**Kick-off: folding heavy-lift multirotor drone**

Pilot schools and lifting contractors want one electric multirotor that trains students, carries real loads and travels in a van. Plan for 200 a year.

**Load**
- Payload is 20 kg, hung below on four M6 bolts at 280 × 80 mm, with 380 mm clear down to the ground.
- The payload gets battery voltage at 10 A and one servo signal.

**Flight**
- Supply is 44.4 V, which customers already charge.
- Hovering with the payload draws 6,100 W.
- Hover time, landing with a fifth of the charge left, is at least 6 minutes loaded and 15 minutes empty.
- Full thrust is at least twice the loaded weight, for gusts. Five seconds at a time is enough.
- If one motor fails under full payload, the craft must still come down under control.

**Size and handling**
- In flight everything stays inside a 3 m circle.
- For the van it packs into a 1.5 m circle, 850 mm high, without tools.
- Two people carry it, so it weighs at most 32 kg with its battery and no payload.
- It stands on a 15° slope in any direction without tipping.
- One connector, pulled by hand, cuts all drive power.
- It works in light rain.

**Our shop**
We are a small drone assembler with a light-metal workshop. We can't lay up or cut carbon laminate, and all assembly is by hand in small batches.

---

**1. The weight to lift**

I budget 24 kg with the battery. Without carbon, the aluminium structure adds up nearer 27.4 kg, an estimate still to be weighed, so I size on that. With the payload it is 47.4 kg, or 465 N. Full thrust must reach 930 N.

**2. Six rotors in a three-metre circle**

With 55 mm between blade tips, a 3 m circle holds:
- four 1.21 m propellers, 4.6 m² of disc;
- six of 0.96 m, 4.4 m²;
- eight of 0.79 m, 3.9 m².

Four lose because one dead motor means a crash. Eight have less disc and two more of everything. I take six 34-inch propellers (864 mm), with the rotors 920 mm from the centre. They give 3.52 m² and a 2.7 m span.

Ideal hover power is 465^1.5 / √(2 × 1.225 × 3.52) = 3.4 kW. At 65% for the propellers and 86% for motors and controllers, that is 6.1 kW, or about 140 A.

**3. Motor, pack and fuses**

- A bought 9616 winding set at 110 rpm/V gives 0.087 N m per ampere: 3.5 N m at 40 A and 7 N m at 80 A. Loaded hover needs 3.2 N m at 2,600 rpm, which is only 9% below the rating. At 3,900 rpm the propeller takes 7 N m and lifts 175 N, or 190 N on a fresh battery.
- Thrust pulls each shaft up against its lower 6901 bearing. That bearing takes about 370 N along its axis.
- Full throttle draws 6 × 80 = 480 A. The 12-cell, 22 Ah, 25 C pack gives 550 A, its time-lag fuse is 500 A and its protection board trips at 600 A. The flight controller allows full throttle for 5 s and 240 A otherwise.
- Each arm has its own 60 A fuse, so a shorted arm leaves the other five supplied.

**4. Controllers out in the pods**

In the hub, six controllers would sit in still air under the canopy, and three heavy phase leads would cross each fold. In the pods, two supply leads and a signal lead cross. Each pod stacks a tube clamp, a controller box and the motor on four M4 × 30 screws. Four set screws reach through holes in the tube, so the pod can neither turn nor slide off.

**5. Arms that fold downward**

Folded sideways by 90°, the motors would reach 2 × (658 + 52) = 1,420 mm across, and thrust would rock each joint across its pivot. Folded downward, thrust closes the joint instead. The pivot lies 392 mm out and 598 mm above the ground. At 75° the pod's tip hangs 25 mm clear, and the craft is about 1,345 mm across.

The arm is 40 × 1.5 mm tube in 6061-T6. At the hub socket's mouth the moment is 190 N × 0.752 m = 143 N m. Over 1,683 mm³ that gives 85 MPa, and the tip rises about 12 mm. A 30 mm tube would rise 29 mm.

**6. A joint locked by hand**

- The pivot is an 8 mm shoulder screw, 30 mm below the arm's axis. The inner half ends in an upper half shell, the outer half in a lower one.
- Thrust puts 190 × 0.528 = 100 N m on the joint. The shells' end face takes it about 43 mm above the pivot, with 2.3 kN on 370 mm², or 6 MPa.
- A fluted collar, M46 × 1.5, draws a cone over both shells and removes the play. It needs ten turns to free the joint. That is slow, but no tool or loose pin is involved.
- A 1.5 kg pod would let an unlocked arm drop. Disc springs press friction washers on the lug with 3 kN and brake it with about 8 N m, so it sinks.

**7. A hub of two plates**

Two 2.5 mm plates stand 60 mm apart. Six one-piece sockets tie them together, and each grips 79 mm of tube. Two M4 shut the slit, and a short M5 sets the arm upright. The distribution board sits in the middle, under a 144 mm opening that the avionics deck covers.

**8. Blades that lay back**

Each blade turns ±102° on a steel bush. At 3,900 rpm it pulls 2.9 kN: 0.083 kg × 0.2 m × 408² = 2.8 kN, plus its root. Plastic alone would creep at the pivot, so a 7075 tang is moulded in. At its innermost keying hole 28 mm² carry up to the whole pull, with 102 MPa.

**9. Legs, pack and payload**

- Skids 632 mm apart and 510 mm long carry four 20 × 2 mm legs splayed 19°. Rungs join each pair.
- The pack hangs between the upper rungs and slides out rearward. On top, it would take the avionics' place.
- The payload bolts sit 26 mm from the tray's bends. Full thrust on a fresh battery gives 6 × 190 / 465 = 2.45 g. At 2.5 g the 2.5 mm floor sees about 100 MPa at its screw holes. 5052-H32 yields at 160 MPa or more.

**10. Leads and rain**

Supply leads run inside the arms, with a conduit across the fold and slack in the outer tube. The controller box has a silicone gasket, a sealed hood over the phase leads and a potted supply entry. The motor's top is closed.

Two antenna leads leave their arm tubes through 5 mm holes in the side, just inward of the antenna clamps. On top of the tube, full thrust would put 190 N × 0.616 m / 1,683 mm³ = 70 MPa on such a hole and about three times that on its edge, and a fatigue crack there would bring the craft down. At the side it is 9 MPa at most. Each lead enters its mast above the clamp, through a 4 mm hole that slopes upward against the rain. The loop outside must be left long enough for any angle at which the mast screws home, and silicone must seal the lead in the tube's grommet; the model shows neither yet.

**Making, at 200 craft a year**

- *Laser-cut 6061 sheet:* hub plates, deck and panels. Tabs locate the panels.
- *Laser-cut and folded 5052:* tray and battery box. 6061-T6 would crack at their 2.5 mm bend radius.
- *Machined extrusions:* root sockets, pod clamps, collars and hinge halves. One section serves all 2,400 hinge halves.
- *Milled or turned 6061:* controller boxes, motor bases and bells, propeller plates and yokes.
- *Injection moulded:* 2,400 blades in two hands, hoods and light caps. All need draft or tapering sections.
- *Vacuum formed:* the ASA canopy, because 200 a year suit a one-sided tool.
- *Sawn and drilled:* arm tubes, legs, skids and rungs.
- *Bought:* windings, magnets, bearings, springs, pack, avionics and connectors.

**Assembly and service**

1. Press in the upper motor bearing, bond the stator, then press the bell's shaft through with the inner ring backed from below. The lower bearing goes in after that; fitted earlier, it would block that backing and the press force would cross the balls.
2. Stack the pod, screw the phase leads to their posts and close the hood.
3. Bond and pin the outer tube into its hinge half, add the collar, then slide on the pod.
4. Bond and bolt the inner hinge half, then join the two halves.
5. Build the hub, then add legs and battery box.
6. Slide in the arms, clamp them and plug them in. Fit deck, canopy, propellers and pack.

To change an arm, take off canopy and deck, unplug its leads, take out one bolt and loosen two clamp screws.

**Check against the brief**

- Payload 20 kg: to be tested. The tray has the given bolt holes, and its calculated stress is well below yield.
- Clear height: met, 428 mm. The payload's supply lead hangs there until it is plugged in.
- Payload supply: met, 15 A fuse, with a servo lead.
- 44.4 V: met.
- Hover at 6,100 W: to be tested; the estimate has no margin. If the craft draws more, its structure must get lighter.
- Hover time: to be tested. 17.6 Ah gives 7.5 minutes at 140 A and over 17 at 60 A.
- Thrust: 6 × 175 / 465 = 2.26 times the weight; to be tested.
- One motor out: to be tested. Four rotors can carry 116 N each, but at 4.6 N m, above their lasting rating, and yaw control will suffer. The flight controller must therefore be set up to give up the heading, hold the craft level and land at once. Before release a bench test must show that motors and controllers bear 4.6 N m for as long as the descent takes.
- Flying circle: met, 2.7 m.
- Packed: met, about 1,345 mm across and 744 mm high, without tools.
- Mass: estimated at 24 to 27.4 kg; to be weighed.
- Slope: met. With the centre of mass below 628 mm and skids bearing 252 mm fore and aft, it tips at 21° or more.
- Disconnect: met, the battery plug.
- Light rain: to be tested. The controller boxes are sealed, but the hub is only covered. Its distribution board must therefore be lacquered like the controller boards, which isn't in the model yet.

Another weak spot is the sixty collar turns per folding.

design.py (build123d, millimetres) builds the pieces and their assembly, and ends with product, the parts list, where each made piece names the folder of its shop programs. Its other words: bodies: what moves as one, the first standing still; joins: how the copies of a body hold; joints: a tree, each at 0 in the pose drawn; stops: copies that meet at the end of a range; cables: drawn only; order: each copy with the way it comes from, and how far; show: about six seconds of the product at work; carries: the load of its use; yearly: how many are made in a year; spec: the ratings, loads, sizes and flows of such a product; drives: what moves each axis; tools: tool points with their payload; balances: it walks, flies, swims or balances. Part 1 of 3:

FILE: design.py
import functools
import math

from build123d import *


# ---------------------------------------------------------------- layout
ARMS = 6
ARM_STEP = 360 / ARMS
ROTOR_R = 920  # half the wheelbase
ARM_Z = 628  # arm axis above the ground
FOLD_R = 392  # folding pivot from the centre
ROTOR_ANGLES = (25, 161, 113, 14, 173, 142)
HANDS = (-1, 1, -1, 1, -1, 1)  # 1 turns anticlockwise, seen from above
MAST_ARMS, RADIO_ARMS = (0, 3), (4, 5)
CLEAR = {3: 3.4, 4: 4.5, 5: 5.5, 6: 6.6}  # clearance holes
PITCH = {3: 0.5, 4: 0.7, 5: 0.8, 6: 1}
SLIP = 0.1  # play of a tube in its socket
CLAMP_PLAY, GLUE_PLAY = 0.15, 0.3  # round the arm tube, which is drawn to within 0.15: in an open clamp, and in a bonded socket
SLIT = 2
END_PLAY = 0.5  # behind the sawn end of a tube that a bolt locates
LEAD_IN = 0.5
DOWEL = 4  # ISO 2338
DOWEL_SEAT, DOWEL_SLIP, BOLT_SLIP = 3.98, 4.1, 4.3

# ---------------------------------------------------------------- hub
HUB_R, HUB_FLAT = 168, 72  # flats at the arms: distance and width
PLATE_T, PLATE_GAP = 2.5, 60
FLOOR_Z, ROOF_Z = ARM_Z - PLATE_GAP / 2, ARM_Z + PLATE_GAP / 2
UNDER_Z, TOP_Z = FLOOR_Z - PLATE_T, ROOF_Z + PLATE_T
ROOT_RS = (95, 157)  # the two flanges of each arm's socket, which ties the plates together
ROOT_W, ROOT_T, ROOT_SPAN, ROOT_TAPPED = 60, 10, 50, 11
ROOT_FROM, ROOT_WAIST, ROOT_NOSE = 82, 44, 49  # the socket is slit along one side; an M4 in each flange, at 3 N m, shuts it on the tube
PINCH_HOLE, ROOT_BOLT_HOLE = 8, 5.2  # their heads pass the upper plate; a short M5 ends in the tube's upper wall and sets the arm upright
HARNESS_T, HARNESS_GRIP = 4, 0.2  # a rubber bush behind the tube's end grips the leads and keeps them off the metal
PANEL_R, PANEL_L, PANEL_T = 155.5, 109, 2
TAB_W, TAB_SPAN, TAB_PLAY = 14, 70, 0.3
POST_R = 92  # pillars between the plates
OPENING_R = 72
DECK_R, DECK_T = 88, 2
DECK_SLOT, DECK_SLOTS_AT = (64, 14), ((0, -62), (0, 62))
LEAD_GROMMET, LEAD_SPAN = (14, 10), 30  # for the battery leads: hole and bore
GROMMET = (12, 8)  # for the thin leads
SPARE_AT = (12, -110)  # grommet for the spare lead
AERIAL_HOLES_AT = ((-14, -140), (14, -140))  # grommets for the antenna leads
CONTROL_AT = (130, 42)  # grommet for the payload's control lead
STATUS = (26, 18, 6)
STATUS_AT, STATUS_HOLE = (-14, 6), 6

# Canopy rows: y, height at the side and in the hollow of the wing, shoulder crease (x, z), foot of the spine (x, z), its ridge, and its middle, which is scooped out behind the crown
CANOPY_ROWS = (
    (-180, 2, 5, 58, 15, 42, 9, 3, 3),
    (-140, 4, 10, 61, 29, 45, 28, 38, 41),
    (-95, 12, 20, 64, 41, 48, 42, 62, 66),
    (-50, 16, 27, 68, 49, 50, 48, 66, 65),
    (0, 17, 32, 74, 51, 52, 47, 57, 50),
    (60, 17, 35, 80, 47, 52, 43, 47, 41),
    (120, 17, 31, 72, 39, 48, 36, 38, 35),
    (180, 14, 21, 60, 26, 42, 24, 25, 25),
)
CANOPY_SIDE, CANOPY_WING, CANOPY_RIDGE, CANOPY_CREASE = 190, 125, 18, 8
CANOPY_WALL, CANOPY_DRAFT, CANOPY_CORNER, CANOPY_EDGE, CANOPY_GAP = 2, 4, 8, 4, 0.5
CANOPY_STATIONS = (190, 125, 92, 76, 68, 60, 48, 33, 18, 0)
CANOPY_SCREWS = {"Front post": (40, -144, 22, 1.6), "Side post": (120, -75, 20, 1.9), "Rear post": (120, 75, 30, 2)}  # a pair of each: x, y, height, and the wall in its dimple
DIMPLE_D, DIMPLE_FLARE, DIMPLE_DEEP = 8, 40, 25

# ---------------------------------------------------------------- arm
TUBE_D, TUBE_WALL = 40, 1.5
INNER_FROM, INNER_L, OUTER_L = 89, 291, 520
MAST_R, MAST_D, MAST_L = 317, 22, 36
MAST_LEAD_R, MAST_TURN, MAST_ENTRY = 304, -25, (4, 18)  # the lead leaves the tube's side, where thrust hardly strains it, and enters the mast by a sloping hole: its width, and where it meets the bore
MAST_THREAD, MAST_PITCH, MAST_STUD, MAST_BORE, ANTENNA_STUD = 10, 1, 12, 5, 10
BAND_D, BAND_T, BAND_SPAN, BAND_EAR, BAND_PAD, CLAMP_GAP = 46, 14, 54, 6.5, (22, 34), 1
BAND_W = BAND_SPAN + 9
RTK_ANTENNA, RADIO_ANTENNA = (23, 46), (19, 20)

# The fold: x runs along the arm from the pivot
PIVOT_DROP, PIVOT_FIT = 30, 8.03  # reamed for an 8 mm shoulder screw
KNUCKLE_D, KNUCKLE_BORE, FORK_W, FORK_R, RIB_DROP = 50, 35, 30, 9, 12  # one extrusion serves both halves
FOLDED = 75  # the lug's heel meets the back of the fork, and the light cap hangs 25 above the ground
SLEEVE_D, SLEEVE_FROM = 48, -67
SOCKET_TO = INNER_FROM + INNER_L + END_PLAY - FOLD_R
FORK_FROM, SHELL_FROM, SHELL_GAP = -15, 10, 0.3
CROSS_BOLTS = (-49, -20)
CONE_FROM, CONE_TO, CONE_D = 18, 32, 46.6  # the collar's seat on both half shells
LUG_W, LUG_R = 14, 8
THRUST_WASHER = (8.4, 16, 1.6)
FORK_GAP = LUG_W + 2 * (THRUST_WASHER[2] + SLIP)  # all its play lies on the side of the bush
# The pivot brakes the unlocked arm with 8 N m: the nut draws two sets of disc springs to 3 kN, and they press the lug between fibre washers through a bush
PIVOT_BUSH, PIVOT_BUSH_FIT, SHOULDER_L = (11.98, 6.8), 12.03, 40
PIVOT_WASHER, PIVOT_RECESS = (6.4, 12, 6.6), (8.1, 5)  # cupped: it reaches over the shoulder's end, so that all discs are guided on the shoulder
PIVOT_DISCS, PIVOT_DISCS_FITTED = (16, 8.2, 2.7), 2.8  # three nested, 3.05 high when free
CONDUIT_D, CONDUIT_Z, CONDUIT_XS = 13, -9.5, (-80, 90)  # corrugated, round the leads across the fold: bonded in the inner tube, sliding in the outer
NECK_D, THREAD_FROM, LEAF_TO = 44, 46, 78
COLLAR_THREAD, COLLAR_PITCH = 46, 1.5  # M46 x 1.5
THREAD_PLAY = (0.08, 0.15)  # the leaf's thread is cut so much under size, the collar's so much over; its hard coat takes up 0.05
OUTER_FROM, TUBE_PIN_X, TUBE_PIN_L = 35, 41, 45
COLLAR_D, COLLAR_END_D, COLLAR_END, FLUTES, FLUTE_R, FLUTE_DEEP = 55, 52, 4, 24, 2, 1
TAKE_UP = 2  # the collar can be screwed so much further, for tolerance and wear
COLLAR_FROM, COLLAR_THREAD_FROM = CONE_FROM + TAKE_UP, THREAD_FROM + TAKE_UP

# ---------------------------------------------------------------- pod: from the point where rotor and arm axes meet
CLAMP_D, CLAMP_FROM, CLAMP_TO, CLAMP_MOUTH = 46, -51, 45, 1
FLANGE_Z, BOX_Z, LID_Z, MOTOR_Z = 20, 23.5, 42, 45
EAR_W, EAR_Z, EAR_FROM, EAR_TO, LIP_W, LIP_T = 16, -35, -38, 24, 21, 3
PINCH_XS, PINCH_Z = (-22, 12), -27.5  # two M4, tightened to 2 N m
MOTOR_SCREWS, KEY_WAY = (48, 42), 7.6  # with the pod off its tube, the key reaches the motor screws through the clamp's sides
LOCK_XS, LOCK_HOLE = (-13, 6), 3.2  # four M3 set screws reach through holes in the tube: they set the rotor upright, and the pod can't turn or slide off
RISER_X, RISER_D, RISER_PILOT, PILOT_H = -2, 20, 24, 2  # the leads rise here
BOX_FROM, BOX_W, BOX_WALL, BOX_FLOOR, BOX_CORNER = -83, 52, 2, 2, 2
BOSS_W, POCKET_R = 9, 3.2
LID_SCREWS = [(BOX_FROM + 5, side * MOTOR_SCREWS[1] / 2) for side in (-1, 1)]
LID_TAPPED = 10
GASKET_T, GASKET_FITTED = 1, 0.8  # under the lid and under the hood
HOOD_FROM, HOOD_RIDGE, HOOD_TO, HOOD_W, HOOD_NOSE, HOOD_Z, HOOD_WALL, HOOD_EDGE = -82, -62, -53, 35, 49, 55, 1.6, 2.6
HOOD_SCREWS, HOOD_EAR = [(-66, side * 21.5) for side in (-1, 1)], (7, 3)
GLAND_T, GLAND_SQUEEZE = 4, 0.5  # fills the hood's mouth round the phase leads
LIP_H, LIP_WALL, LIP_PLAY, LIP_BREAK = 1.5, 2, 0.3, 38  # the lip breaks off over the capacitors
PILOT_SEAT = 2  # blind, so that the lid is shut under the motor
BOARD_T, BOARD_HOLE, WIRE_HOLE, MAINS_HOLE = 1.6, 3.2, 2.7, 6.2
ESC_Z, ESC_FROM, ESC_TO, ESC_W, ESC_TONGUE = 27, -72, 42, 46, -79
ESC_SCREWS = [(x, side * 19) for x in (-67, 37) for side in (-1, 1)]
TIP_ROOM = 1  # in the clamp's flange, under the tips of the board's two outer screws
ESC_NOTCH = (11, 31)  # length of each notch, width left between them
POWER_SPAN, PIGTAIL = 11, 6.5  # where the leads are soldered
PHASE_X, PHASE_STEP, PHASE_Z = -73, 10, 48.5  # the phase leads are screwed to three posts that rise from the board into the hood
TERMINAL_D, TERMINAL_PIN, TERMINAL_TAPPED, TERMINAL_WINDOW = 7, 4, 9, (30, 10)
TERMINAL_H = MOTOR_Z + GASKET_T - ESC_Z - BOARD_T
RING_LUG = (8, 4.3, 1, 14, 6, 3.6)  # DIN 46234 4-6: ring, hole, thickness, length, barrel and its bore
POWER_PADS, PHASE_PADS = [(RISER_X, side * POWER_SPAN / 2) for side in (-1, 1)], [(PHASE_X, i * PHASE_STEP) for i in (-1, 0, 1)]
HEAT_PAD_X, HEAT_PAD = -46, (30, 30, 2)  # squeezed to 1.5 under the transistors
LENS_D, LENS_RIM_D, LENS_RIM, LENS_L, LENS_WALL, LENS_NOSE, LENS_RIBS = 41, 47, 2.5, 23, 2, 9, 8
LENS_SPIGOT_D, LENS_SPIGOT_L, LENS_SCREW_X, LENS_PIN_HOLE = 39.8, 16, 36, 3.1
LOBE_W, LOBE_L, LOBE_Z, LOBE_R = 22, 17, -41, 7
LIGHT_D, LIGHT_X, LIGHT_LEDGE, LIGHT_PLUG = 34.6, 2, 1, 6  # light board on a ledge in the cap, with a socket on its back
DRAFT = 1

# Motor: heights from its mounting face
CAN_D, RING_BORE, RING_Z, RING_H = 104, 101, 7, 24
MAGNETS, MAGNET_W, MAGNET_BORE = 42, 6, 96.8
STATOR_D, STATOR_BORE, STACK_Z, STACK_H, SLOTS = 96, 54, 10.5, 16, 36
COIL_R, COIL_HEAD = (33, 46), 3.5
BASE_D, BASE_T, BASE_PILOT, BASE_PILOT_H, SEAT_SHOULDER = 100, 6, 30, 1.5, 58
BASE_WINDOW, BASE_HOLLOW = (43, 8, 14), (20.5, 8, 9)  # radius, width and sweep; radius, count and diameter
WINDOW_ANGLES = range(-144, 145, 36)
LEAD_SLOT = (27, 36)  # width, and how near it comes to the axis
SHAFT_D, BEARING_D, BEARING_W, BEARING_ZS, TOWER_BORE = 12, 24, 6, (3, 24), 21  # 6901
BEARING_SEAT, JOURNAL = BEARING_D - 0.01, SHAFT_D + 0.005  # K7 and k5
BEARING_RINGS = (15.8, 16.4)  # outside of the inner ring, bore of the outer
TOWER_Z = BEARING_ZS[1] + BEARING_W
SHAFT_STEP, SHAFT_HEAD, HEAD_H, PRESS = 15, 19, 4, 0.04
SHIM = (12.1, 15.5, 1)
CLIP_T, CLIP_GROOVE, CLIP_SLOT, SHAFT_END = 1, 11.5, 1.1, -1.5  # DIN 471 12 x 1
BELL_Z, BELL_FOOT, BELL_ROOF, BELL_RIM, BELL_CROWN, BELL_TOP = RING_Z + RING_H, 2.5, 35.5, 40, 42, 47
BELL_BOSS, FOOT_BORE, VENTS, VENT_W, VENT_FROM = 42, 97, 16, 10, 36
BELL_HOLLOW = (21, 42, 37.5)  # radii and ceiling of a ring-shaped hollow; it takes the epoxy with which the bell is balanced
PROP_CIRCLE = 30

# Propeller: heights from the bell's top
BLADE_PIVOT, PROP_END, PROP_BLOCK = 38, 26, (40, 36)
PROP_PLATE_T, YOKE_T = 5, 4
PIVOT_BOSS = (12, 4.5)  # under the plate, for 1.5 diameters of thread
BLADE_ROOT_D, BLADE_ROOT_T, BLADE_EDGE = 32, 9, 0.9
# A blade pulls 2.9 kN at full speed. It is moulded round a metal tang, which takes that to the bush
TANG_T, TANG_EYE, TANG_W, TANG_TIP, TANG_L = 2.5, 28, 21, 10, 35
TANG_KEY, TANG_KEY_XS = 4, (18, 26, 34)  # holes that the plastic fills
TANG_SEAT, TANG_PIN, TANG_PIN_X = 13, 2.5, 9.5  # where the mould's pins clamp and align it
BLADE_WASHER = (10.2, 22, 1)
DISC, DISC_FITTED = (20, 10.2, 0.5, 1.15), 0.7  # a disc spring presses the washers on the blade with 250 N
BUSH_D, BUSH_BORE, BUSH_L, BLADE_BORE = 10, 6.1, BLADE_ROOT_T + 2 * BLADE_WASHER[2] + DISC_FITTED, 10.2
BUSH_EDGE = 0.3
BLADE_Z = PROP_PLATE_T + BLADE_WASHER[2] + BLADE_ROOT_T / 2
# Blade rows, 34 x 11 inch: radius, leading edge, trailing edge, thickness, twist
BLADE_ROWS = (
    (44, 14, -14, 8.6, 0),
    (56, 14, -14, 8.2, 0),
    (74, 16, -19, 6.2, 5),
    (102, 20, -36, 5, 15),
    (145, 22, -48, 4.5, 17),
    (175, 22, -47, 4.35, 15),
    (205, 21, -44, 4.2, 12.5),
    (270, 18, -37, 3.8, 9.5),
    (340, 14, -30, 3, 7.5),
    (395, 10, -24, 2.3, 6.5),
    (420, 6, -22, 1.9, 6),
    (432, 1, -19, 1.6, 6),
)
BLADE_FOLD = 102  # the root meets the yoke

# ---------------------------------------------------------------- landing gear: z runs up the leg from the skid
SKID_X, SKID_Z, SKID_D, SKID_WALL, SKID_L = 316, 12.5, 16, 2, 500
SKID_CAP_L, SKID_CAP_END, SKID_CAP_GRIP = 55, 5, 0.8
LEG_D, LEG_WALL, LEG_L, LEG_SPLAY, LEG_SPAN = 20, 2, 585, 19, 140
LEG_RUN = (UNDER_Z - SKID_Z) / math.cos(math.radians(LEG_SPLAY))
SOCKET_X = SKID_X - LEG_RUN * math.sin(math.radians(LEG_SPLAY))
TEE_D, TEE_TOP, LEG_FROM, TEE_BOLT = 24, 38, 13, 27
SOCKET_D, SOCKET_HEAD, SOCKET_NECK, SOCKET_L, SOCKET_BOLT, SOCKET_SCREWS = 28, 36, 15, 56, 42, 17
RUNG, RUNG_ZS, TRAY_SCREWS = (10, 16), (195, 462), 70
RUNG_SLEEVE = (8, 5.3)  # passes the leg's near wall and presses the far one onto the rung
WHIP_D, WHIP_FROM, WHIP_L, WHIP_TIES = 9, 285, 240, (60, 205)
CONTROL_D, CONTROL_L, CONTROL_MOUTH, CONTROL_TIE = 12, 28, (8, 8), 16  # the payload's control socket, tied mouth down to a leg's socket

# ---------------------------------------------------------------- battery box
TRAY_Z, TRAY_T, TRAY_WING, TRAY_FLANGE = 432, 2.5, 110, 30
CAGE, CAGE_T, CAGE_FOOT, CAGE_SCREWS = (200, 240, 126), 1.5, (20, 90), (224, 60)
FRONT_FLANGE, FRONT_SCREW_Y, FRONT_SCREW_ZS = 17, 109, (27, 99)
PAYLOAD_HOLES = (280, 80)  # four M6 bolts hang the load next to the rungs
BEND_R = 2.5
HOLE_D, HOLE_STEP, HOLE_GRID = 6, 18, (12, 6)
CLINCH_HOLE = 5.4
BATTERY, STRAP, STRAP_SPAN = (172, 226, 116), (20, 1.5), 160
HANDLE = (100, 28, 14, 8)  # on the pack's rear end: wide, out, high, thick
CUSHION, CUSHION_SPAN = (20, 220, 2), 140  # foam strips under the pack
BATTERY_Z = TRAY_Z + TRAY_T
PACK_H = CUSHION[2] + BATTERY[2]
MAINS_AT, MAINS, MAINS_SCREWS = (-4, 528), (20, 36, 38), 48  # battery socket on the box: y and z; size
MAINS_PLUG, MAINS_NOSE, MAINS_POLES, MAINS_LEAD, MAINS_BEND = 26, 12, 16, 8.5, 26
PACK_LEADS_X = -30  # the pack's leads leave its top beside the craft's fixed ones, so that they slide out with it
SPARE_PLUG_AT, SPARE_HOOD, SPARE_PLUG, SPARE_POLES = (128, -124, 370), (28, 14, 44), (24, 10, 18), 11
DUST_CAP_AT, DUST_CAP, SPARE_TURN = (94, -126, 284), (24, 12, 28), 40

# ---------------------------------------------------------------- electronics in the hub
PDB_R, PDB_T, PDB_POST, PDB_SCREW_R = 64, 2, 20, 66
PDB_Z = FLOOR_Z + PDB_POST
XT90, XT90_R, XT90_POLES = (27, 21, 10.4), 34, 10.9  # board socket, and the radius and spacing of its pins
XT90_BACK, XT90_NOSE, XT90_GRIP, XT90_HOLE = 2.5, 11, 12, 3.8
XT90_MOUTH, XT90_Z = XT90_R - XT90_BACK + XT90[0], PDB_Z + PDB_T + XT90[2] / 2 - ARM_Z
LEAD_D, SIGNAL_D, COAX_D, SPARE_D, TIE = 4.5, 2.5, 2, 3.2, (3.6, 1.2)
SIGNAL_WAY, COAX_WAY = (9, 5), (0, 10)  # where the thin leads pass the harness bush
SIGNAL_AT = (56, 15.5)  # throttle socket beside each XT90
THROTTLES_AT, TAP_AT, SPARE_PADS = (0, -58), (-15, 57), ((24, 4), (24, -4))  # leads to flight controller, power module and spare socket
SENSOR, SENSOR_BORE = (34, 26, 12), 18  # current sensor round the battery's plus lead
COMPASS, COMPASS_AT = (24, 24, 9), (0, 135)  # on the upper plate, far from the battery's leads
AVIONICS = {  # size and place on the deck
    "Flight controller": ((48, 72, 16), (0, 0)),
    "Power module": ((34, 54, 15), (52, 0)),
    "Receiver": ((30, 34, 13), (-50, -20)),
    "RTK receiver": ((34, 36, 14), (-50, 20)),
}

UP = (Align.CENTER, Align.CENTER, Align.MIN)
DOWN = (Align.CENTER, Align.CENTER, Align.MAX)


def tan(degrees):
    return math.tan(math.radians(degrees))


def polar(r, degrees, side=0):
    c, s = math.cos(math.radians(degrees)), math.sin(math.radians(degrees))
    return r * c - side * s, r * s + side * c


def corners(size):
    return [(a * size[0] / 2, b * size[1] / 2) for a in (-1, 1) for b in (-1, 1)]


def outline(points, plane=Plane.XY):
    with BuildSketch(plane) as sketch:
        with BuildLine():
            Polyline(*points, close=True)
        make_face()
    return sketch.sketch


def across(x, z=0):
    """A place for a hole that runs along y."""
    return Location((x, 0, z), (90, 0, 0))


# ================================================================ hub
def hub_outline(inset=0):
    half = HUB_FLAT / 2 - inset * tan(ARM_STEP / 4)
    return [polar(HUB_R - inset, k * ARM_STEP, side * half) for k in range(ARMS) for side in (-1, 1)]


ROOT_SCREWS = [polar(r, k * ARM_STEP, side * ROOT_SPAN / 2) for k in range(ARMS) for r in ROOT_RS for side in (-1, 1)]
ROOF_HOLES = [(ROOT_RS[0], -ROOT_SPAN / 2), (ROOT_RS[1], -ROOT_SPAN / 2), (ROOT_RS[1], 0)]  # the socket's upper lip is free of the plate
ROOF_SCREWS = [polar(r, k * ARM_STEP, side) for k in range(ARMS) for r, side in ROOF_HOLES]
ROOT_PINCHES = [polar(r, k * ARM_STEP, ROOT_SPAN / 2) for k in range(ARMS) for r in ROOT_RS]
POSTS = [polar(POST_R, (k + 0.5) * ARM_STEP) for k in range(ARMS)]
PDB_SCREWS = [polar(PDB_SCREW_R, (k + 0.5) * ARM_STEP) for k in range(ARMS)]
CANOPY_POSTS = [(side * x, y, post, floor) for x, y, post, floor in CANOPY_SCREWS.values() for side in (-1, 1)]
LEG_TOPS = corners((2 * SOCKET_X, LEG_SPAN))
LEAD_HOLES = [(0, side * LEAD_SPAN / 2) for side in (-1, 1)]
GROMMETS = [SPARE_AT, *AERIAL_HOLES_AT, CONTROL_AT]


def hub_plate():
    """What both plates share: outline, pillars and the slots of the side panels."""
    with BuildSketch() as plate:
        Polygon(*hub_outline(), align=None)
        fillet(plate.vertices(), CANOPY_CORNER)
        with Locations(*POSTS):
            Circle(CLEAR[3] / 2, mode=Mode.SUBTRACT)
        with PolarLocations(PANEL_R + PANEL_T / 2, ARMS, ARM_STEP / 2):
            with GridLocations(0, TAB_SPAN, 1, 2):
                Rectangle(PANEL_T + TAB_PLAY, TAB_W + TAB_PLAY, mode=Mode.SUBTRACT)
    return plate.sketch


def make_lower_plate():
    shared = hub_plate()
    with BuildPart() as plate:
        with BuildSketch():
            add(shared)
            with Locations(*ROOT_SCREWS):
                Circle(CLEAR[4] / 2, mode=Mode.SUBTRACT)
            with PolarLocations(ROOT_RS[1], ARMS):
                Circle((DOWEL + TAB_PLAY) / 2, mode=Mode.SUBTRACT)
            with Locations(*LEG_TOPS):
                with GridLocations(SOCKET_SCREWS, SOCKET_SCREWS, 2, 2):
                    Circle(CLEAR[4] / 2, mode=Mode.SUBTRACT)
            with Locations(*PDB_SCREWS):
                Circle(CLEAR[3] / 2, mode=Mode.SUBTRACT)
            with Locations(*LEAD_HOLES):
                Circle(LEAD_GROMMET[0] / 2, mode=Mode.SUBTRACT)
            with Locations(*GROMMETS):
                Circle(GROMMET[0] / 2, mode=Mode.SUBTRACT)
        extrude(amount=PLATE_T)
    return plate.part


def make_upper_plate():
    shared = hub_plate()
    with BuildPart() as plate:
        with BuildSketch():
            add(shared)
            with Locations(*[(x, y) for x, y, post, floor in CANOPY_POSTS]):
                Circle(CLEAR[3] / 2, mode=Mode.SUBTRACT)
            with Locations(*ROOF_SCREWS):
                Circle(CLEAR[4] / 2, mode=Mode.SUBTRACT)
            with Locations(*ROOT_PINCHES):
                Circle(PINCH_HOLE / 2, mode=Mode.SUBTRACT)
            with PolarLocations(ROOT_RS[0], ARMS):
                Circle(CLEAR[5] / 2, mode=Mode.SUBTRACT)
        extrude(amount=PLATE_T)
        with BuildSketch() as opening:
            RegularPolygon(OPENING_R, ARMS, major_radius=False, rotation=ARM_STEP / 2)
            fillet(opening.vertices(), CANOPY_CORNER)
        extrude(amount=PLATE_T, mode=Mode.SUBTRACT)
    return plate.part


def make_deck():
    with BuildPart() as deck:
        with BuildSketch() as flat:
            RegularPolygon(DECK_R, ARMS, major_radius=False, rotation=ARM_STEP / 2)
            fillet(flat.vertices(), CANOPY_CORNER)
            with Locations(*POSTS):
                Circle(CLEAR[3] / 2, mode=Mode.SUBTRACT)
            with Locations(*DECK_SLOTS_AT):
                SlotOverall(*DECK_SLOT, mode=Mode.SUBTRACT)
        extrude(amount=DECK_T)
    return deck.part


def make_side_panel(status_light=False):
    with BuildPart() as panel:
        with BuildSketch():
            Rectangle(PANEL_L, PLATE_GAP - TAB_PLAY)
            with GridLocations(TAB_SPAN, 0, 2, 1):
                Rectangle(TAB_W, PLATE_GAP + 2 * PLATE_T - 2 * TAB_PLAY)
            if status_light:
                with Locations(STATUS_AT):
                    Circle(STATUS_HOLE / 2, mode=Mode.SUBTRACT)
        extrude(amount=PANEL_T)
    return panel.part


def make_front_panel():
    return make_side_panel(status_light=True)


CLAMP_R, SOCKET_R = (TUBE_D + CLAMP_PLAY) / 2, (TUBE_D + GLUE_PLAY) / 2
ROOT_FLANGES = [r - ROOT_RS[0] for r in ROOT_RS]  # along the arm, from the inner flange
ROOT_BACK, ROOT_FLOOR, ROOT_MOUTH = (r - ROOT_RS[0] for r in (ROOT_FROM, INNER_FROM - HARNESS_T, HUB_R))
ROOT_TAIL = [(ROOT_BACK, ROOT_WAIST / 2 - LEAD_IN), (ROOT_BACK + LEAD_IN, ROOT_WAIST / 2), (-ROOT_T / 2, ROOT_WAIST / 2)]
ROOT_HEAD = [(ROOT_MOUTH, ROOT_NOSE / 2 - LEAD_IN), (ROOT_MOUTH - LEAD_IN, ROOT_NOSE / 2), (ROOT_FLANGES[1] + ROOT_T / 2, ROOT_NOSE / 2)]
ROOT_SEAT = [(ROOT_MOUTH, CLAMP_R + LEAD_IN), (ROOT_MOUTH - LEAD_IN, CLAMP_R), (ROOT_FLOOR, CLAMP_R), (ROOT_FLOOR, KNUCKLE_BORE / 2)]
ROOT_THROAT = [(ROOT_BACK, KNUCKLE_BORE / 2 + 2 * LEAD_IN), (ROOT_BACK + 2 * LEAD_IN, KNUCKLE_BORE / 2)]


def root_section():
    """The extrusion of an arm's socket: a square round a bore."""
    with BuildSketch(Plane.YZ) as section:
        Rectangle(ROOT_W, PLATE_GAP)
        Circle(KNUCKLE_BORE / 2, mode=Mode.SUBTRACT)
    return section.sketch


def make_root_socket():
    section = root_section()
    with BuildPart() as socket:
        for x in ROOT_FLANGES:
            extrude(Pos(x, 0, 0) * section, ROOT_T / 2, both=True)
        revolve(outline(ROOT_TAIL[:2] + [(ROOT_HEAD[-1][0], ROOT_WAIST / 2)] + ROOT_HEAD[::-1] + [(ROOT_MOUTH, 0), (ROOT_BACK, 0)]), Axis.X)
        revolve(outline(ROOT_SEAT + ROOT_THROAT[::-1] + [(ROOT_BACK, 0), (ROOT_MOUTH, 0)]), Axis.X, mode=Mode.SUBTRACT)
        with Locations((ROOT_BACK, 0, 0)):
            Box(ROOT_MOUTH - ROOT_BACK, ROOT_W, SLIT, align=(Align.MIN, Align.MIN, Align.CENTER), mode=Mode.SUBTRACT)
        with Locations(*[(x, -ROOT_SPAN / 2, side * PLATE_GAP / 2) for x in ROOT_FLANGES for side in (-1, 1)]):
            Cylinder(4 / 2, 2 * ROOT_TAPPED, mode=Mode.SUBTRACT)  # M4
        with Locations(*[(x, ROOT_SPAN / 2, 0) for x in ROOT_FLANGES]):
            Hole(4 / 2)  # M4 through the lower lip
            Cylinder(CLEAR[4] / 2, PLATE_GAP, align=UP, mode=Mode.SUBTRACT)
        Cylinder(5 / 2, PLATE_GAP, align=UP, mode=Mode.SUBTRACT)  # M5
        with Locations((ROOT_FLANGES[1], 0, 0)):
            Cylinder(4 / 2, PLATE_GAP, align=UP, mode=Mode.SUBTRACT)  # M4
            Cylinder(DOWEL_SEAT / 2, PLATE_GAP, align=DOWN, mode=Mode.SUBTRACT)
    return socket.part


HARNESS_HOLES = [*[((side * XT90_POLES / 2, XT90_Z), LEAD_D - HARNESS_GRIP) for side in (-1, 1)], (SIGNAL_WAY, SIGNAL_D), (COAX_WAY, COAX_D)]


def make_harness_bush():
    with BuildPart() as bush:
        Cylinder(TUBE_D / 2, HARNESS_T, align=UP)
        for place, d in HARNESS_HOLES:
            with Locations(place):
                Hole(d / 2)
    return bush.part


def make_ring(bore, outside, thick):
    with BuildPart() as ring:
        Cylinder(outside / 2, thick, align=UP)
        Hole(bore / 2)
    return ring.part


def canopy_roof(wall=0):
    """Lofted through curves that run from side to side over wing, shoulder, valley and spine; with a wall, its underside."""
    skin = canopy_roof().faces().sort_by(Axis.Z)[-1] if wall else None
    sections = []
    for y, side, wing, crease_x, crease_z, foot_x, foot_z, ridge, middle in CANOPY_ROWS:
        drop = crease_z - wing
        half = [(CANOPY_SIDE, side), (CANOPY_WING, wing), (crease_x + 3 * CANOPY_CREASE, wing + 0.45 * drop), (crease_x + CANOPY_CREASE, wing + 0.8 * drop), (crease_x, crease_z),
                (crease_x - CANOPY_CREASE, crease_z), (foot_x, foot_z), ((foot_x + CANOPY_RIDGE) / 2, (foot_z + ridge) / 2), (CANOPY_RIDGE, ridge), (0, middle)]
        if wall:
            half = [(x, z - wall / abs(skin.normal_at((x, y, z)).Z)) for x, z in half]
        points = [(-x, y, z) for x, z in half] + [(x, y, z) for x, z in half[-2::-1]]
        curve = Edge.make_spline(points, parameters=[-u for u in CANOPY_STATIONS] + list(CANOPY_STATIONS[-2::-1]))
        sections.append(Wire([curve, *Wire.make_polygon([points[-1], (CANOPY_SIDE, y, -12), (-CANOPY_SIDE, y, -12), points[0]], close=False).edges()]))
    return Solid.make_loft(sections)


def canopy_plan(z, inset):
    with BuildSketch(Plane.XY.offset(z)) as plan:
        Polygon(*hub_outline(inset + z * tan(CANOPY_DRAFT)), align=None)
        fillet(plan.vertices(), CANOPY_CORNER - inset)
    return plan.sketch


@functools.cache
def canopy_body(inset=0):
    """The canopy as a solid; with an inset, the room under it."""
    high = max(max(row[-2:]) for row in CANOPY_ROWS) + 10
    roof = canopy_roof(inset)
    plans = [canopy_plan(z, inset) for z in (CANOPY_GAP, high)]
    with BuildPart() as body:
        loft(plans, ruled=True)
        add(roof, mode=Mode.INTERSECT)
        fillet(body.faces().sort_by(Axis.Z)[-1].edges(), CANOPY_EDGE - inset)
        for x, y, post, floor in CANOPY_POSTS:  # seats of the screws
            seat = DIMPLE_D / 2 + (inset / math.cos(math.radians(DIMPLE_FLARE)) - floor * tan(DIMPLE_FLARE) if inset else 0)
            with Locations((x, y, post + (0 if inset else floor))):
                Cone(seat, seat + DIMPLE_DEEP * tan(DIMPLE_FLARE), DIMPLE_DEEP, align=UP, mode=Mode.SUBTRACT)
    return body.part


def make_canopy():
    outside, room = canopy_body(), canopy_body(CANOPY_WALL)
    with BuildPart() as canopy:
        add(outside)
        add(room, mode=Mode.SUBTRACT)
        with Locations(*[(x, y) for x, y, post, floor in CANOPY_POSTS]):
            Hole(CLEAR[3] / 2)
    return canopy.part


# ================================================================ arm
def tube(d, wall, length):
    with BuildPart() as stock:
        with BuildSketch(Plane.YZ):
            Circle(d / 2)
            Circle(d / 2 - wall, mode=Mode.SUBTRACT)
        extrude(amount=length)
    return stock.part


def make_inner_tube(mast=False):
    stock = tube(TUBE_D, TUBE_WALL, INNER_L)
    with BuildPart() as part:
        add(stock)
        with Locations((ROOT_RS[0] - INNER_FROM, 0, 0)):
            Cylinder(ROOT_BOLT_HOLE / 2, TUBE_D, align=UP, mode=Mode.SUBTRACT)  # at the end, where the arm's bending has died away
        with Locations(*[across(FOLD_R + x - INNER_FROM) for x in CROSS_BOLTS]):
            Hole(BOLT_SLIP / 2)
        if mast:
            with Locations(across(MAST_LEAD_R - INNER_FROM)):
                Cylinder(MAST_BORE / 2, TUBE_D, align=UP, mode=Mode.SUBTRACT)  # for the antenna's lead
    return part.part


def make_mast_tube():
    return make_inner_tube(mast=True)


TUBE_RISER, *TUBE_LOCKS = (ROTOR_R + x - FOLD_R - OUTER_FROM for x in (RISER_X, *LOCK_XS))


def make_outer_tube():
    stock = tube(TUBE_D, TUBE_WALL, OUTER_L)
    with BuildPart() as part:
        add(stock)
        with Locations(across(TUBE_PIN_X - OUTER_FROM)):
            Hole(DOWEL_SLIP / 2)
        with Locations(*[across(x) for x in TUBE_LOCKS]):
            Hole(LOCK_HOLE / 2)
        with BuildSketch():
            SlotCenterPoint((OUTER_L, 0), (TUBE_RISER, 0), RISER_D)  # open to the end, so that the pod slides on with its leads
        extrude(amount=TUBE_D, mode=Mode.SUBTRACT)
    return part.part


def knuckle_section(bore=KNUCKLE_BORE):
    """The extrusion of both hinge halves: a ring with a rib under it."""
    with BuildSketch(Plane.YZ) as section:
        Circle(KNUCKLE_D / 2)
        Rectangle(FORK_W, PIVOT_DROP + RIB_DROP, align=(Align.CENTER, Align.MAX))
        Circle(bore / 2, mode=Mode.SUBTRACT)
    return section.sketch


def heel(x):
    """The height of the lug's underside, which lies on the back of the fork when the arm is folded. The cheeks' undersides mirror it."""
    return -PIVOT_DROP - FORK_R / math.sin(math.radians(FOLDED)) - x / tan(FOLDED)


RIB_Z = -PIVOT_DROP - RIB_DROP
HEEL_X = (heel(0) - RIB_Z) * tan(FOLDED)
ROOT_SLEEVE = [(SLEEVE_FROM, SLEEVE_D / 2 - LEAD_IN), (SLEEVE_FROM + LEAD_IN, SLEEVE_D / 2), (FORK_FROM, SLEEVE_D / 2)]
ROOT_SOCKET = [(SLEEVE_FROM, SOCKET_R + LEAD_IN), (SLEEVE_FROM + LEAD_IN, SOCKET_R), (SOCKET_TO, SOCKET_R), (SOCKET_TO, KNUCKLE_BORE / 2)]
ROOT_CONE = [(CONE_TO, CONE_D / 2), (CONE_FROM, SLEEVE_D / 2), (FORK_R, SLEEVE_D / 2)]


def make_hinge_root():
    section = knuckle_section()
    with BuildPart() as root:
        revolve(outline(ROOT_SLEEVE + ROOT_CONE[::-1] + [(CONE_TO, 0), (SLEEVE_FROM, 0)]), Axis.X)
        extrude(Pos(FORK_FROM, 0, 0) * section, FORK_R - FORK_FROM, dir=(1, 0, 0))
        revolve(outline(ROOT_SOCKET + [(CONE_TO, KNUCKLE_BORE / 2), (CONE_TO, 0), (SLEEVE_FROM, 0)]), Axis.X, mode=Mode.SUBTRACT)
        extrude(outline([(-HEEL_X, RIB_Z), (FORK_R, RIB_Z), (FORK_R, heel(-FORK_R))], Plane.XZ), FORK_W, both=True, mode=Mode.SUBTRACT)
        fillet(root.edges().filter_by(Axis.Y).filter_by_position(Axis.Z, RIB_Z, -PIVOT_DROP).sort_by(Axis.X)[-1], FORK_R)  # the cheeks end round the pivot
        with Locations((SHELL_FROM, 0, 0)):
            Box(CONE_TO, KNUCKLE_D, KNUCKLE_D, align=(Align.MIN, Align.CENTER, Align.MAX), mode=Mode.SUBTRACT)  # leaves the upper half shell
        with Locations((-FORK_R, SLIP, 0)):
            Box(CONE_TO, FORK_GAP, KNUCKLE_D, align=(Align.MIN, Align.CENTER, Align.MAX), mode=Mode.SUBTRACT)  # its back stops the folded arm
        with Locations(across(0, -PIVOT_DROP)):
            Hole(PIVOT_FIT / 2)
            Cylinder(PIVOT_BUSH_FIT / 2, FORK_W, align=DOWN, mode=Mode.SUBTRACT)
        with Locations(*[across(x) for x in CROSS_BOLTS]):
            Hole(DOWEL_SLIP / 2)
    return root.part


def make_pivot_bush():
    with BuildPart() as bush:
        Cylinder(PIVOT_BUSH[0] / 2, PIVOT_BUSH[1], align=UP)
        chamfer(bush.edges().filter_by(GeomType.CIRCLE), BUSH_EDGE)
        Hole(PIVOT_FIT / 2)
    return bush.part


def make_pivot_washer():
    bore, outside, high = PIVOT_WASHER
    with BuildPart() as washer:
        Cylinder(outside / 2, high, align=UP)
        Cylinder(PIVOT_RECESS[0] / 2, PIVOT_RECESS[1], align=UP, mode=Mode.SUBTRACT)
        Hole(bore / 2)
    return washer.part


LEAF_FROM, LEAF_BAND = SHELL_FROM + SHELL_GAP, CONE_FROM - 1
LEAF_OUTSIDE = [(LEAF_TO, COLLAR_THREAD / 2 - 1), (LEAF_TO - 1, COLLAR_THREAD / 2), (THREAD_FROM + 1, COLLAR_THREAD / 2), (THREAD_FROM, NECK_D / 2),
                (OUTER_FROM + 2, NECK_D / 2), (OUTER_FROM + 1, COLLAR_THREAD / 2), (CONE_TO + 1, COLLAR_THREAD / 2), (CONE_TO, CONE_D / 2), (CONE_FROM, SLEEVE_D / 2), (LEAF_BAND, SLEEVE_D / 2)]
LEAF_SOCKET = [(LEAF_TO, SOCKET_R + LEAD_IN), (LEAF_TO - LEAD_IN, SOCKET_R), (OUTER_FROM, SOCKET_R), (OUTER_FROM, KNUCKLE_BORE / 2)]


def make_hinge_leaf():
    section = knuckle_section()
    with BuildPart() as leaf:
        revolve(outline(LEAF_OUTSIDE + [(LEAF_BAND, KNUCKLE_BORE / 2)] + LEAF_SOCKET[::-1]), Axis.X)
        extrude(Pos(LEAF_FROM, 0, 0) * section, LEAF_BAND - LEAF_FROM, dir=(1, 0, 0))
        with Locations((CONE_TO, 0, -SHELL_GAP)):
            Box(CONE_TO, KNUCKLE_D + 2, KNUCKLE_D, align=(Align.MAX, Align.CENTER, Align.MIN), mode=Mode.SUBTRACT)  # leaves the lower half shell
        with BuildSketch(Plane.XZ) as lug:
            Polygon((-LUG_R, heel(-LUG_R)), (HEEL_X, RIB_Z), (LEAF_FROM, RIB_Z), (LEAF_FROM, LUG_R - PIVOT_DROP), (-LUG_R, LUG_R - PIVOT_DROP), align=None)
            fillet(lug.vertices().group_by(Axis.X)[0], LUG_R)
        extrude(amount=LUG_W / 2, both=True)
        with Locations(across(0, -PIVOT_DROP)):
            Hole(PIVOT_FIT / 2)
        with Locations(across(TUBE_PIN_X)):
            Hole(DOWEL_SEAT / 2)
    return leaf.part


def collar_section():
    with BuildSketch(Plane.YZ) as section:
        Circle(COLLAR_D / 2)
        with PolarLocations(COLLAR_D / 2 + FLUTE_R - FLUTE_DEEP, FLUTES):
            Circle(FLUTE_R, mode=Mode.SUBTRACT)
    return section.sketch


COLLAR_BORE = [(COLLAR_FROM, (SLEEVE_D - (SLEEVE_D - CONE_D) * TAKE_UP / (CONE_TO - CONE_FROM)) / 2), (CONE_TO, CONE_D / 2), (COLLAR_THREAD_FROM, CONE_D / 2), (COLLAR_THREAD_FROM, COLLAR_THREAD / 2), (LEAF_TO, COLLAR_THREAD / 2)]


def collar_end(x, way):
    return [(x, COLLAR_END_D / 2 - LEAD_IN), (x + way * LEAD_IN, COLLAR_END_D / 2), (x + way * COLLAR_END, COLLAR_END_D / 2), (x + way * (COLLAR_END + 2), COLLAR_END_D / 2 + 2)]


def make_lock_collar():
    section = collar_section()
    with BuildPart() as collar:
        extrude(Pos(COLLAR_FROM, 0, 0) * section, LEAF_TO - COLLAR_FROM, dir=(1, 0, 0))
        revolve(outline(collar_end(COLLAR_FROM, 1) + collar_end(LEAF_TO, -1)[::-1] + COLLAR_BORE[::-1]), Axis.X, mode=Mode.INTERSECT)
    return collar.part


def band_half(pad):
    """Half of an antenna clamp; the arm runs along z."""
    with BuildSketch() as half:
        Circle(BAND_D / 2)
        Rectangle(BAND_W, 2 * BAND_EAR)
        if pad:
            Rectangle(BAND_PAD[0], 2 * BAND_PAD[1])
        fillet([v for v in half.vertices() if abs(math.hypot(v.X, v.Y) - BAND_D / 2) < 0.01 and v.Y > 0], 2.1)
        Circle(TUBE_D / 2, mode=Mode.SUBTRACT)
        split(bisect_by=Plane.XZ.offset(-CLAMP_GAP / 2), keep=Keep.BOTTOM)
    return half.sketch


def make_antenna_saddle():
    half = band_half(pad=True)
    with BuildPart() as saddle:
        extrude(half, BAND_T / 2, both=True)
        with Locations(across(-BAND_SPAN / 2), across(BAND_SPAN / 2)):
            Hole(CLEAR[3] / 2)
        with Locations(across(0)):
            Hole(MAST_THREAD / 2)  # M10 x 1
    return saddle.part


def make_antenna_cap():
    half = band_half(pad=False)
    with BuildPart() as cap:
        extrude(half, BAND_T / 2, both=True)
        with Locations(across(-BAND_SPAN / 2), across(BAND_SPAN / 2)):
            Hole(3 / 2)  # M3
    return cap.part


MAST_NECK, MAST_TAPPED = (8.6, 1.6), 14
MAST_OUTSIDE = [(MAST_THREAD / 2 - 0.7, -MAST_STUD), (MAST_THREAD / 2, -MAST_STUD + 0.7), (MAST_THREAD / 2, -MAST_NECK[1]), (MAST_NECK[0] / 2, -MAST_NECK[1]), (MAST_NECK[0] / 2, 0),
                (MAST_D / 2 - LEAD_IN, 0), (MAST_D / 2, LEAD_IN), (MAST_D / 2, MAST_L - LEAD_IN), (MAST_D / 2 - LEAD_IN, MAST_L)]


def make_antenna_mast():
    with BuildPart() as mast:
        revolve(outline(MAST_OUTSIDE + [(MAST_BORE / 2, MAST_L), (MAST_BORE / 2, -MAST_STUD)], Plane.XZ), Axis.Z)
        with Locations((0, 0, MAST_L)):
            Hole(MAST_THREAD / 2, MAST_TAPPED)  # M10 x 1
        with Locations(Location((0, 0, MAST_ENTRY[1]), (135, 0, 0))):
            Cylinder(MAST_ENTRY[0] / 2, MAST_D, align=UP, mode=Mode.SUBTRACT)  # lets the lead in, and slopes up against the rain
    return mast.part

# ================================================================ pod
def clamp_section(ears=True):
    """The extrusion of the pod clamp: a slit ring with a flange above and two ears below."""
    with BuildSketch(Plane.YZ) as section:
        Circle(CLAMP_D / 2)
        with Locations((0, FLANGE_Z)):
            Rectangle(BOX_W, BOX_Z - FLANGE_Z, align=(Align.CENTER, Align.MIN))
        if ears:
            with Locations((0, EAR_Z)):
                Rectangle(EAR_W, -EAR_Z, align=(Align.CENTER, Align.MIN))
                Rectangle(LIP_W, LIP_T, align=(Align.CENTER, Align.MIN))
        Circle(CLAMP_R, mode=Mode.SUBTRACT)
        Rectangle(SLIT, -EAR_Z, align=(Align.CENTER, Align.MAX), mode=Mode.SUBTRACT)
    return section.sketch


def make_pod_clamp():
    plain, eared = clamp_section(ears=False), clamp_section()
    with BuildPart() as clamp:
        extrude(Pos(CLAMP_FROM, 0, 0) * plain, CLAMP_TO - CLAMP_FROM, dir=(1, 0, 0))
        extrude(Pos(EAR_FROM, 0, 0) * eared, EAR_TO - EAR_FROM, dir=(1, 0, 0))
        revolve(outline([(CLAMP_FROM, 0), (CLAMP_FROM, CLAMP_R + CLAMP_MOUTH), (CLAMP_FROM + CLAMP_R + CLAMP_MOUTH, 0)]), Axis.X, mode=Mode.SUBTRACT)  # leads the tube in
        with Locations(*[(x, y, FLANGE_Z) for x, y in corners(MOTOR_SCREWS)]):
            Cylinder(KEY_WAY / 2, CLAMP_D, align=DOWN, mode=Mode.SUBTRACT)
            Hole(CLEAR[4] / 2)
        with Locations(*[(x, y, BOX_Z) for x, y in ESC_SCREWS[2:]]):
            Hole(CLEAR[4] / 2, TIP_ROOM)
        with Locations((RISER_X, 0, 0)):
            Cylinder(RISER_PILOT / 2, CLAMP_D, align=UP, mode=Mode.SUBTRACT)
        with Locations(*[across(x, PINCH_Z) for x in PINCH_XS]):
            Hole(4 / 2)  # M4 in the far ear
            Cylinder(CLEAR[4] / 2, EAR_W, align=UP, mode=Mode.SUBTRACT)
        with Locations(*[across(x) for x in LOCK_XS]):
            Hole(3 / 2)  # M3
        with Locations(across(LENS_SCREW_X)):
            Hole(3 / 2)  # M3; the screws' tips pin the light cap
    return clamp.part


BOX_L, BOX_X = CLAMP_TO - BOX_FROM, (CLAMP_TO + BOX_FROM) / 2
BOSS_Y = (MOTOR_SCREWS[1] - BOSS_W) / 2


def box_room(ledges=False):
    """The inside of the controller housing: between the screw bosses, and lower down between the board's ledges too."""
    with BuildSketch() as room:
        with Locations((BOX_X, 0)):
            Rectangle(BOX_L - 2 * BOX_WALL, BOX_W - 2 * BOX_WALL)
        with Locations(*[(x, math.copysign(BOX_W / 2, y)) for x, y in corners(MOTOR_SCREWS) + LID_SCREWS]):
            Rectangle(BOSS_W, BOX_W - 2 * BOSS_Y, mode=Mode.SUBTRACT)
        if ledges:
            for (x, y), (x0, x1) in zip(ESC_SCREWS, 2 * [(BOX_FROM, ESC_SCREWS[0][0] + 4)] + 2 * [((MOTOR_SCREWS[0] - BOSS_W) / 2, CLAMP_TO)]):
                with Locations(((x0 + x1) / 2, math.copysign(BOX_W / 2, y))):
                    Rectangle(x1 - x0, BOX_W - 2 * (abs(y) - 4), mode=Mode.SUBTRACT)
        fillet(room.vertices(), POCKET_R)
    return room.sketch


def make_controller_housing():
    upper, lower = box_room(), box_room(ledges=True)
    with BuildPart() as housing:
        with BuildSketch(Plane.XY.offset(BOX_Z)):
            with Locations((BOX_X, 0)):
                RectangleRounded(BOX_L, BOX_W, BOX_CORNER)
        extrude(amount=LID_Z - BOX_Z)
        extrude(Pos(0, 0, ESC_Z) * upper, LID_Z - ESC_Z, dir=(0, 0, 1), mode=Mode.SUBTRACT)
        extrude(Pos(0, 0, BOX_Z + BOX_FLOOR) * lower, LID_Z - BOX_Z, dir=(0, 0, 1), mode=Mode.SUBTRACT)
        with Locations((RISER_X, 0, BOX_Z)):
            Cylinder((RISER_PILOT - SLIP) / 2, PILOT_H, align=DOWN)
            Hole(RISER_D / 2)
        with Locations(*corners(MOTOR_SCREWS)):
            Hole(CLEAR[4] / 2)
        with Locations(*ESC_SCREWS):
            Hole(3 / 2)  # M3
        with Locations(*[(x, y, LID_Z) for x, y in LID_SCREWS]):
            Hole(3 / 2, LID_TAPPED)  # M3
    return housing.part


LIP_SIZE = (BOX_L - 2 * BOX_WALL - LIP_PLAY, 2 * BOSS_Y - LIP_PLAY)
LIP_INSIDE = (LIP_SIZE[0] - 2 * LIP_WALL, LIP_SIZE[1] - LIP_WALL)
GASKET_INSIDE = (BOX_L - 2 * BOX_WALL, BOX_W - 2 * BOX_WALL, BOX_CORNER / 2)
LID_LAND = (GASKET_INSIDE[0] - 2 * SLIP, GASKET_INSIDE[1] - 2 * SLIP, GASKET_INSIDE[2])


def lid_lip():
    with BuildSketch(Plane.XY.offset(LID_Z)) as lip:
        with Locations((BOX_X, 0)):
            RectangleRounded(*LIP_SIZE, POCKET_R + LIP_WALL)
            RectangleRounded(*LIP_INSIDE, POCKET_R, mode=Mode.SUBTRACT)
        Rectangle(LIP_BREAK, BOX_W, mode=Mode.SUBTRACT)
    return lip.sketch


def make_controller_lid():
    lip = lid_lip()
    with BuildPart() as lid:
        with BuildSketch(Plane.XY.offset(MOTOR_Z)):
            with Locations((BOX_X, 0)):
                RectangleRounded(BOX_L, BOX_W, BOX_CORNER)
        extrude(amount=LID_Z + GASKET_FITTED - MOTOR_Z)
        with BuildSketch(Plane.XY.offset(LID_Z)):
            with Locations((BOX_X, 0)):
                RectangleRounded(*LID_LAND)
        extrude(amount=GASKET_FITTED)  # stands on the housing's bosses, and leaves a rebate for the gasket
        extrude(lip, LIP_H, dir=(0, 0, -1))  # locates the lid
        with BuildSketch(Plane.XY.offset(MOTOR_Z)):
            with Locations((PHASE_X, 0)):
                SlotOverall(*TERMINAL_WINDOW, rotation=90)
        extrude(amount=LID_Z - MOTOR_Z, mode=Mode.SUBTRACT)
        with Locations((0, 0, MOTOR_Z)):
            Cylinder((BASE_PILOT + SLIP) / 2, PILOT_SEAT, align=DOWN, mode=Mode.SUBTRACT)
        with Locations(*corners(MOTOR_SCREWS)):
            Hole(CLEAR[4] / 2)
        with Locations(*LID_SCREWS):
            Hole(CLEAR[3] / 2)
        with Locations(*HOOD_SCREWS):
            Hole(3 / 2)  # M3
    return lid.part


def make_lid_gasket():
    with BuildPart() as gasket:
        with BuildSketch():
            RectangleRounded(BOX_L, BOX_W, BOX_CORNER)
            RectangleRounded(*GASKET_INSIDE, mode=Mode.SUBTRACT)
        extrude(amount=GASKET_T)
    return gasket.part


HOOD_RIM = MOTOR_Z + GASKET_FITTED
HOOD_SLOPE = (HOOD_Z - HOOD_NOSE) / (HOOD_RIDGE - HOOD_FROM)


def hood_body(wall=0):
    """The wedge over the phase leads; with a wall, the room in it, which is open toward the motor."""
    start, end, top = HOOD_FROM + wall, HOOD_TO + 2 * wall, HOOD_Z - wall
    nose = HOOD_NOSE - wall * math.hypot(1, HOOD_SLOPE)
    side = outline([(HOOD_FROM, MOTOR_Z), (0, MOTOR_Z), (0, top), (HOOD_FROM + (top - nose) / HOOD_SLOPE, top), (HOOD_FROM, nose)], Plane.XZ)
    with BuildPart() as body:
        with BuildSketch(Plane.XY.offset(HOOD_RIM)):
            with Locations(((start + end) / 2, 0)):
                Rectangle(end - start, HOOD_W - 2 * wall)
        extrude(amount=HOOD_Z - MOTOR_Z, taper=DRAFT)
        extrude(side, HOOD_W, both=True, mode=Mode.INTERSECT)
        fillet([e for e in body.edges() if e.center().Z > HOOD_RIM + SLIP and e.center().X < end - 1], HOOD_EDGE - wall)
    return body.part


def hood_ears():
    wide, high = HOOD_EAR
    with BuildPart() as ears:
        with BuildSketch(Plane.XY.offset(HOOD_RIM)):
            with Locations((HOOD_SCREWS[0][0], 0)):
                SlotCenterToCenter(2 * HOOD_SCREWS[1][1], wide, rotation=90)
        extrude(amount=MOTOR_Z + high - HOOD_RIM, taper=DRAFT)
        with Locations(*[(x, y, HOOD_RIM) for x, y in HOOD_SCREWS]):
            Cylinder(wide / 2, GASKET_FITTED, align=DOWN)  # these feet set the seal's squeeze
            Hole(CLEAR[3] / 2)
    return ears.part


def make_lead_hood():
    body, ears, room = hood_body(), hood_ears(), hood_body(HOOD_WALL)
    with BuildPart() as hood:
        add(body)
        add(ears)
        add(room, mode=Mode.SUBTRACT)
    return hood.part


def make_hood_seal():
    """A mat that seals the hood's rim and the three posts, and keeps the lugs off the lid; at its end stands the gland of the phase leads."""
    with BuildPart() as seal:
        with Locations((HOOD_TO, 0, MOTOR_Z)):
            Box(GLAND_T, HOOD_W - 2 * HOOD_WALL + GLAND_SQUEEZE / 2, HOOD_Z - HOOD_WALL + GLAND_SQUEEZE - MOTOR_Z, align=(Align.MAX, Align.CENTER, Align.MIN))
        fillet(seal.edges().filter_by(Axis.X).group_by(Axis.Z)[-1], HOOD_EDGE - HOOD_WALL)
        with BuildSketch(Plane.XY.offset(MOTOR_Z)) as mat:
            with Locations(((HOOD_FROM + HOOD_TO) / 2, 0)):
                Rectangle(HOOD_TO - HOOD_FROM, HOOD_W)
            fillet(mat.vertices().group_by(Axis.X)[0], HOOD_EDGE)
            with Locations(*PHASE_PADS):
                Circle((TERMINAL_D - HARNESS_GRIP) / 2, mode=Mode.SUBTRACT)
        extrude(amount=GASKET_T)
        with Locations(*[Location((HOOD_TO, y, PHASE_Z), (0, 90, 0)) for x, y in PHASE_PADS]):
            Hole((LEAD_D - HARNESS_GRIP) / 2)
    return seal.part


TERMINAL_OUTSIDE = [(TERMINAL_D / 2 - BUSH_EDGE, TERMINAL_H), (TERMINAL_D / 2, TERMINAL_H - BUSH_EDGE), (TERMINAL_D / 2, 0), (TERMINAL_PIN / 2, 0),
                    (TERMINAL_PIN / 2, BUSH_EDGE - BOARD_T), (TERMINAL_PIN / 2 - BUSH_EDGE, -BOARD_T)]


def make_phase_post():
    with BuildPart() as post:
        revolve(outline(TERMINAL_OUTSIDE + [(0, -BOARD_T), (0, TERMINAL_H)], Plane.XZ), Axis.Z)
        with Locations((0, 0, TERMINAL_H)):
            Hole(4 / 2, TERMINAL_TAPPED)  # M4
    return post.part


def make_controller_board():
    with BuildPart() as board:
        with BuildSketch() as flat:
            with Locations(((ESC_FROM + ESC_TO) / 2, 0)):
                Rectangle(ESC_TO - ESC_FROM, ESC_W)
            with Locations((ESC_TONGUE, 0)):
                Rectangle(ESC_FROM - ESC_TONGUE, ESC_NOTCH[1], align=(Align.MIN, Align.CENTER))
            with GridLocations(MOTOR_SCREWS[0], ESC_W, 2, 2):
                Rectangle(ESC_NOTCH[0], ESC_W - ESC_NOTCH[1], mode=Mode.SUBTRACT)
            fillet(flat.vertices(), POCKET_R)
            with Locations(*ESC_SCREWS):
                Circle(BOARD_HOLE / 2, mode=Mode.SUBTRACT)
            with Locations(*POWER_PADS):
                Circle(WIRE_HOLE / 2, mode=Mode.SUBTRACT)
            with Locations(*PHASE_PADS):
                Circle((TERMINAL_PIN + SLIP) / 2, mode=Mode.SUBTRACT)
        extrude(amount=BOARD_T)
    return board.part


def make_light_board():
    with BuildPart() as board:
        Cylinder(LIGHT_D / 2, BOARD_T, align=UP)
    return board.part


def lens_room():
    """The hollow of the light cap and of its lobe. The cap stands on the clamp's end at z = 0 and points up; -y is down on the craft."""
    bore = LIGHT_D / 2 + 0.15
    deep = LENS_L - LENS_WALL
    with BuildPart() as room:
        with Locations((0, 0, LIGHT_X)):
            Cone(bore - LIGHT_LEDGE, bore - LIGHT_LEDGE - (deep - LIGHT_X) * tan(DRAFT), deep - LIGHT_X, align=UP)
        fillet(room.edges().group_by(Axis.Z)[-1], LENS_NOSE - 3.5)
        with Locations((0, 0, LIGHT_X)):
            Cone(bore + (LENS_SPIGOT_L + LIGHT_X) * tan(DRAFT), bore, LENS_SPIGOT_L + LIGHT_X, align=DOWN)
        with BuildSketch() as lobe:
            with Locations((0, LOBE_Z + LENS_WALL)):
                RectangleRounded(LOBE_W - 2 * LENS_WALL, -LOBE_Z - LOBE_R, LOBE_R - LENS_WALL, align=(Align.CENTER, Align.MIN))
            Circle(LENS_SPIGOT_D / 2 + 0.1, mode=Mode.SUBTRACT)
            fillet(lobe.vertices().group_by(Axis.Y)[-1], 0.8)
        extrude(amount=LOBE_L - LENS_WALL, taper=DRAFT)
    return room.part


def lens_body():
    with BuildPart() as body:
        Cone(LENS_D / 2 - 1.5, LENS_D / 2 - 1.5 - LENS_L * tan(DRAFT), LENS_L, align=UP)
        fillet(body.edges().group_by(Axis.Z)[-1], LENS_NOSE - 1.5)
        Cylinder(LENS_RIM_D / 2, LENS_RIM, align=UP)
        Cone(LENS_SPIGOT_D / 2 - LENS_SPIGOT_L * tan(DRAFT), LENS_SPIGOT_D / 2, LENS_SPIGOT_L, align=DOWN)
        with BuildSketch():
            with Locations((0, LOBE_Z)):
                RectangleRounded(LOBE_W, -LOBE_Z - 10, LOBE_R, align=(Align.CENTER, Align.MIN))
        extrude(amount=LOBE_L, taper=DRAFT)
        with BuildSketch():
            with PolarLocations(LENS_RIM_D / 2 - 3.5, LENS_RIBS - 1, -90 + 360 / LENS_RIBS, 360 - 360 / LENS_RIBS):
                Rectangle(6.6, 2.2)
        extrude(amount=LENS_L - LENS_NOSE + 1, taper=DRAFT)  # grip ribs
    return body.part


def make_light_cap():
    body, room = lens_body(), lens_room()
    with BuildPart() as cap:
        add(body)
        add(room, mode=Mode.SUBTRACT)
        with Locations(Location((0, 0, LENS_SCREW_X - CLAMP_TO), (0, 90, 0))):
            Hole(LENS_PIN_HOLE / 2)
    return cap.part


# ================================================================ motor
BASE_OUTSIDE = [(BASE_PILOT / 2 - LEAD_IN, TOWER_Z), (BASE_PILOT / 2, TOWER_Z - LEAD_IN), (BASE_PILOT / 2, STACK_Z + STACK_H), (STATOR_BORE / 2 - 0.02 - LEAD_IN, STACK_Z + STACK_H),
                (STATOR_BORE / 2 - 0.02, STACK_Z + STACK_H - LEAD_IN), (STATOR_BORE / 2 - 0.02, STACK_Z), (SEAT_SHOULDER / 2, STACK_Z), (SEAT_SHOULDER / 2, BASE_T),
                (BASE_D / 2 - LEAD_IN, BASE_T), (BASE_D / 2, BASE_T - LEAD_IN)]
BASE_UNDERSIDE = [(BASE_PILOT / 2 - LEAD_IN, -BASE_PILOT_H), (BASE_PILOT / 2, -BASE_PILOT_H + LEAD_IN), (BASE_PILOT / 2, 0), (BASE_D / 2 - 3, 0), (BASE_D / 2, 3)]


def bearing_seat(mouth, floor):
    way = math.copysign(LEAD_IN, floor - mouth)
    return [(BEARING_SEAT / 2 + LEAD_IN, mouth), (BEARING_SEAT / 2, mouth + way), (BEARING_SEAT / 2, floor), (TOWER_BORE / 2, floor)]


UPPER_SEAT, LOWER_SEAT = bearing_seat(TOWER_Z, BEARING_ZS[1]), bearing_seat(-BASE_PILOT_H, BEARING_ZS[0] + BEARING_W)
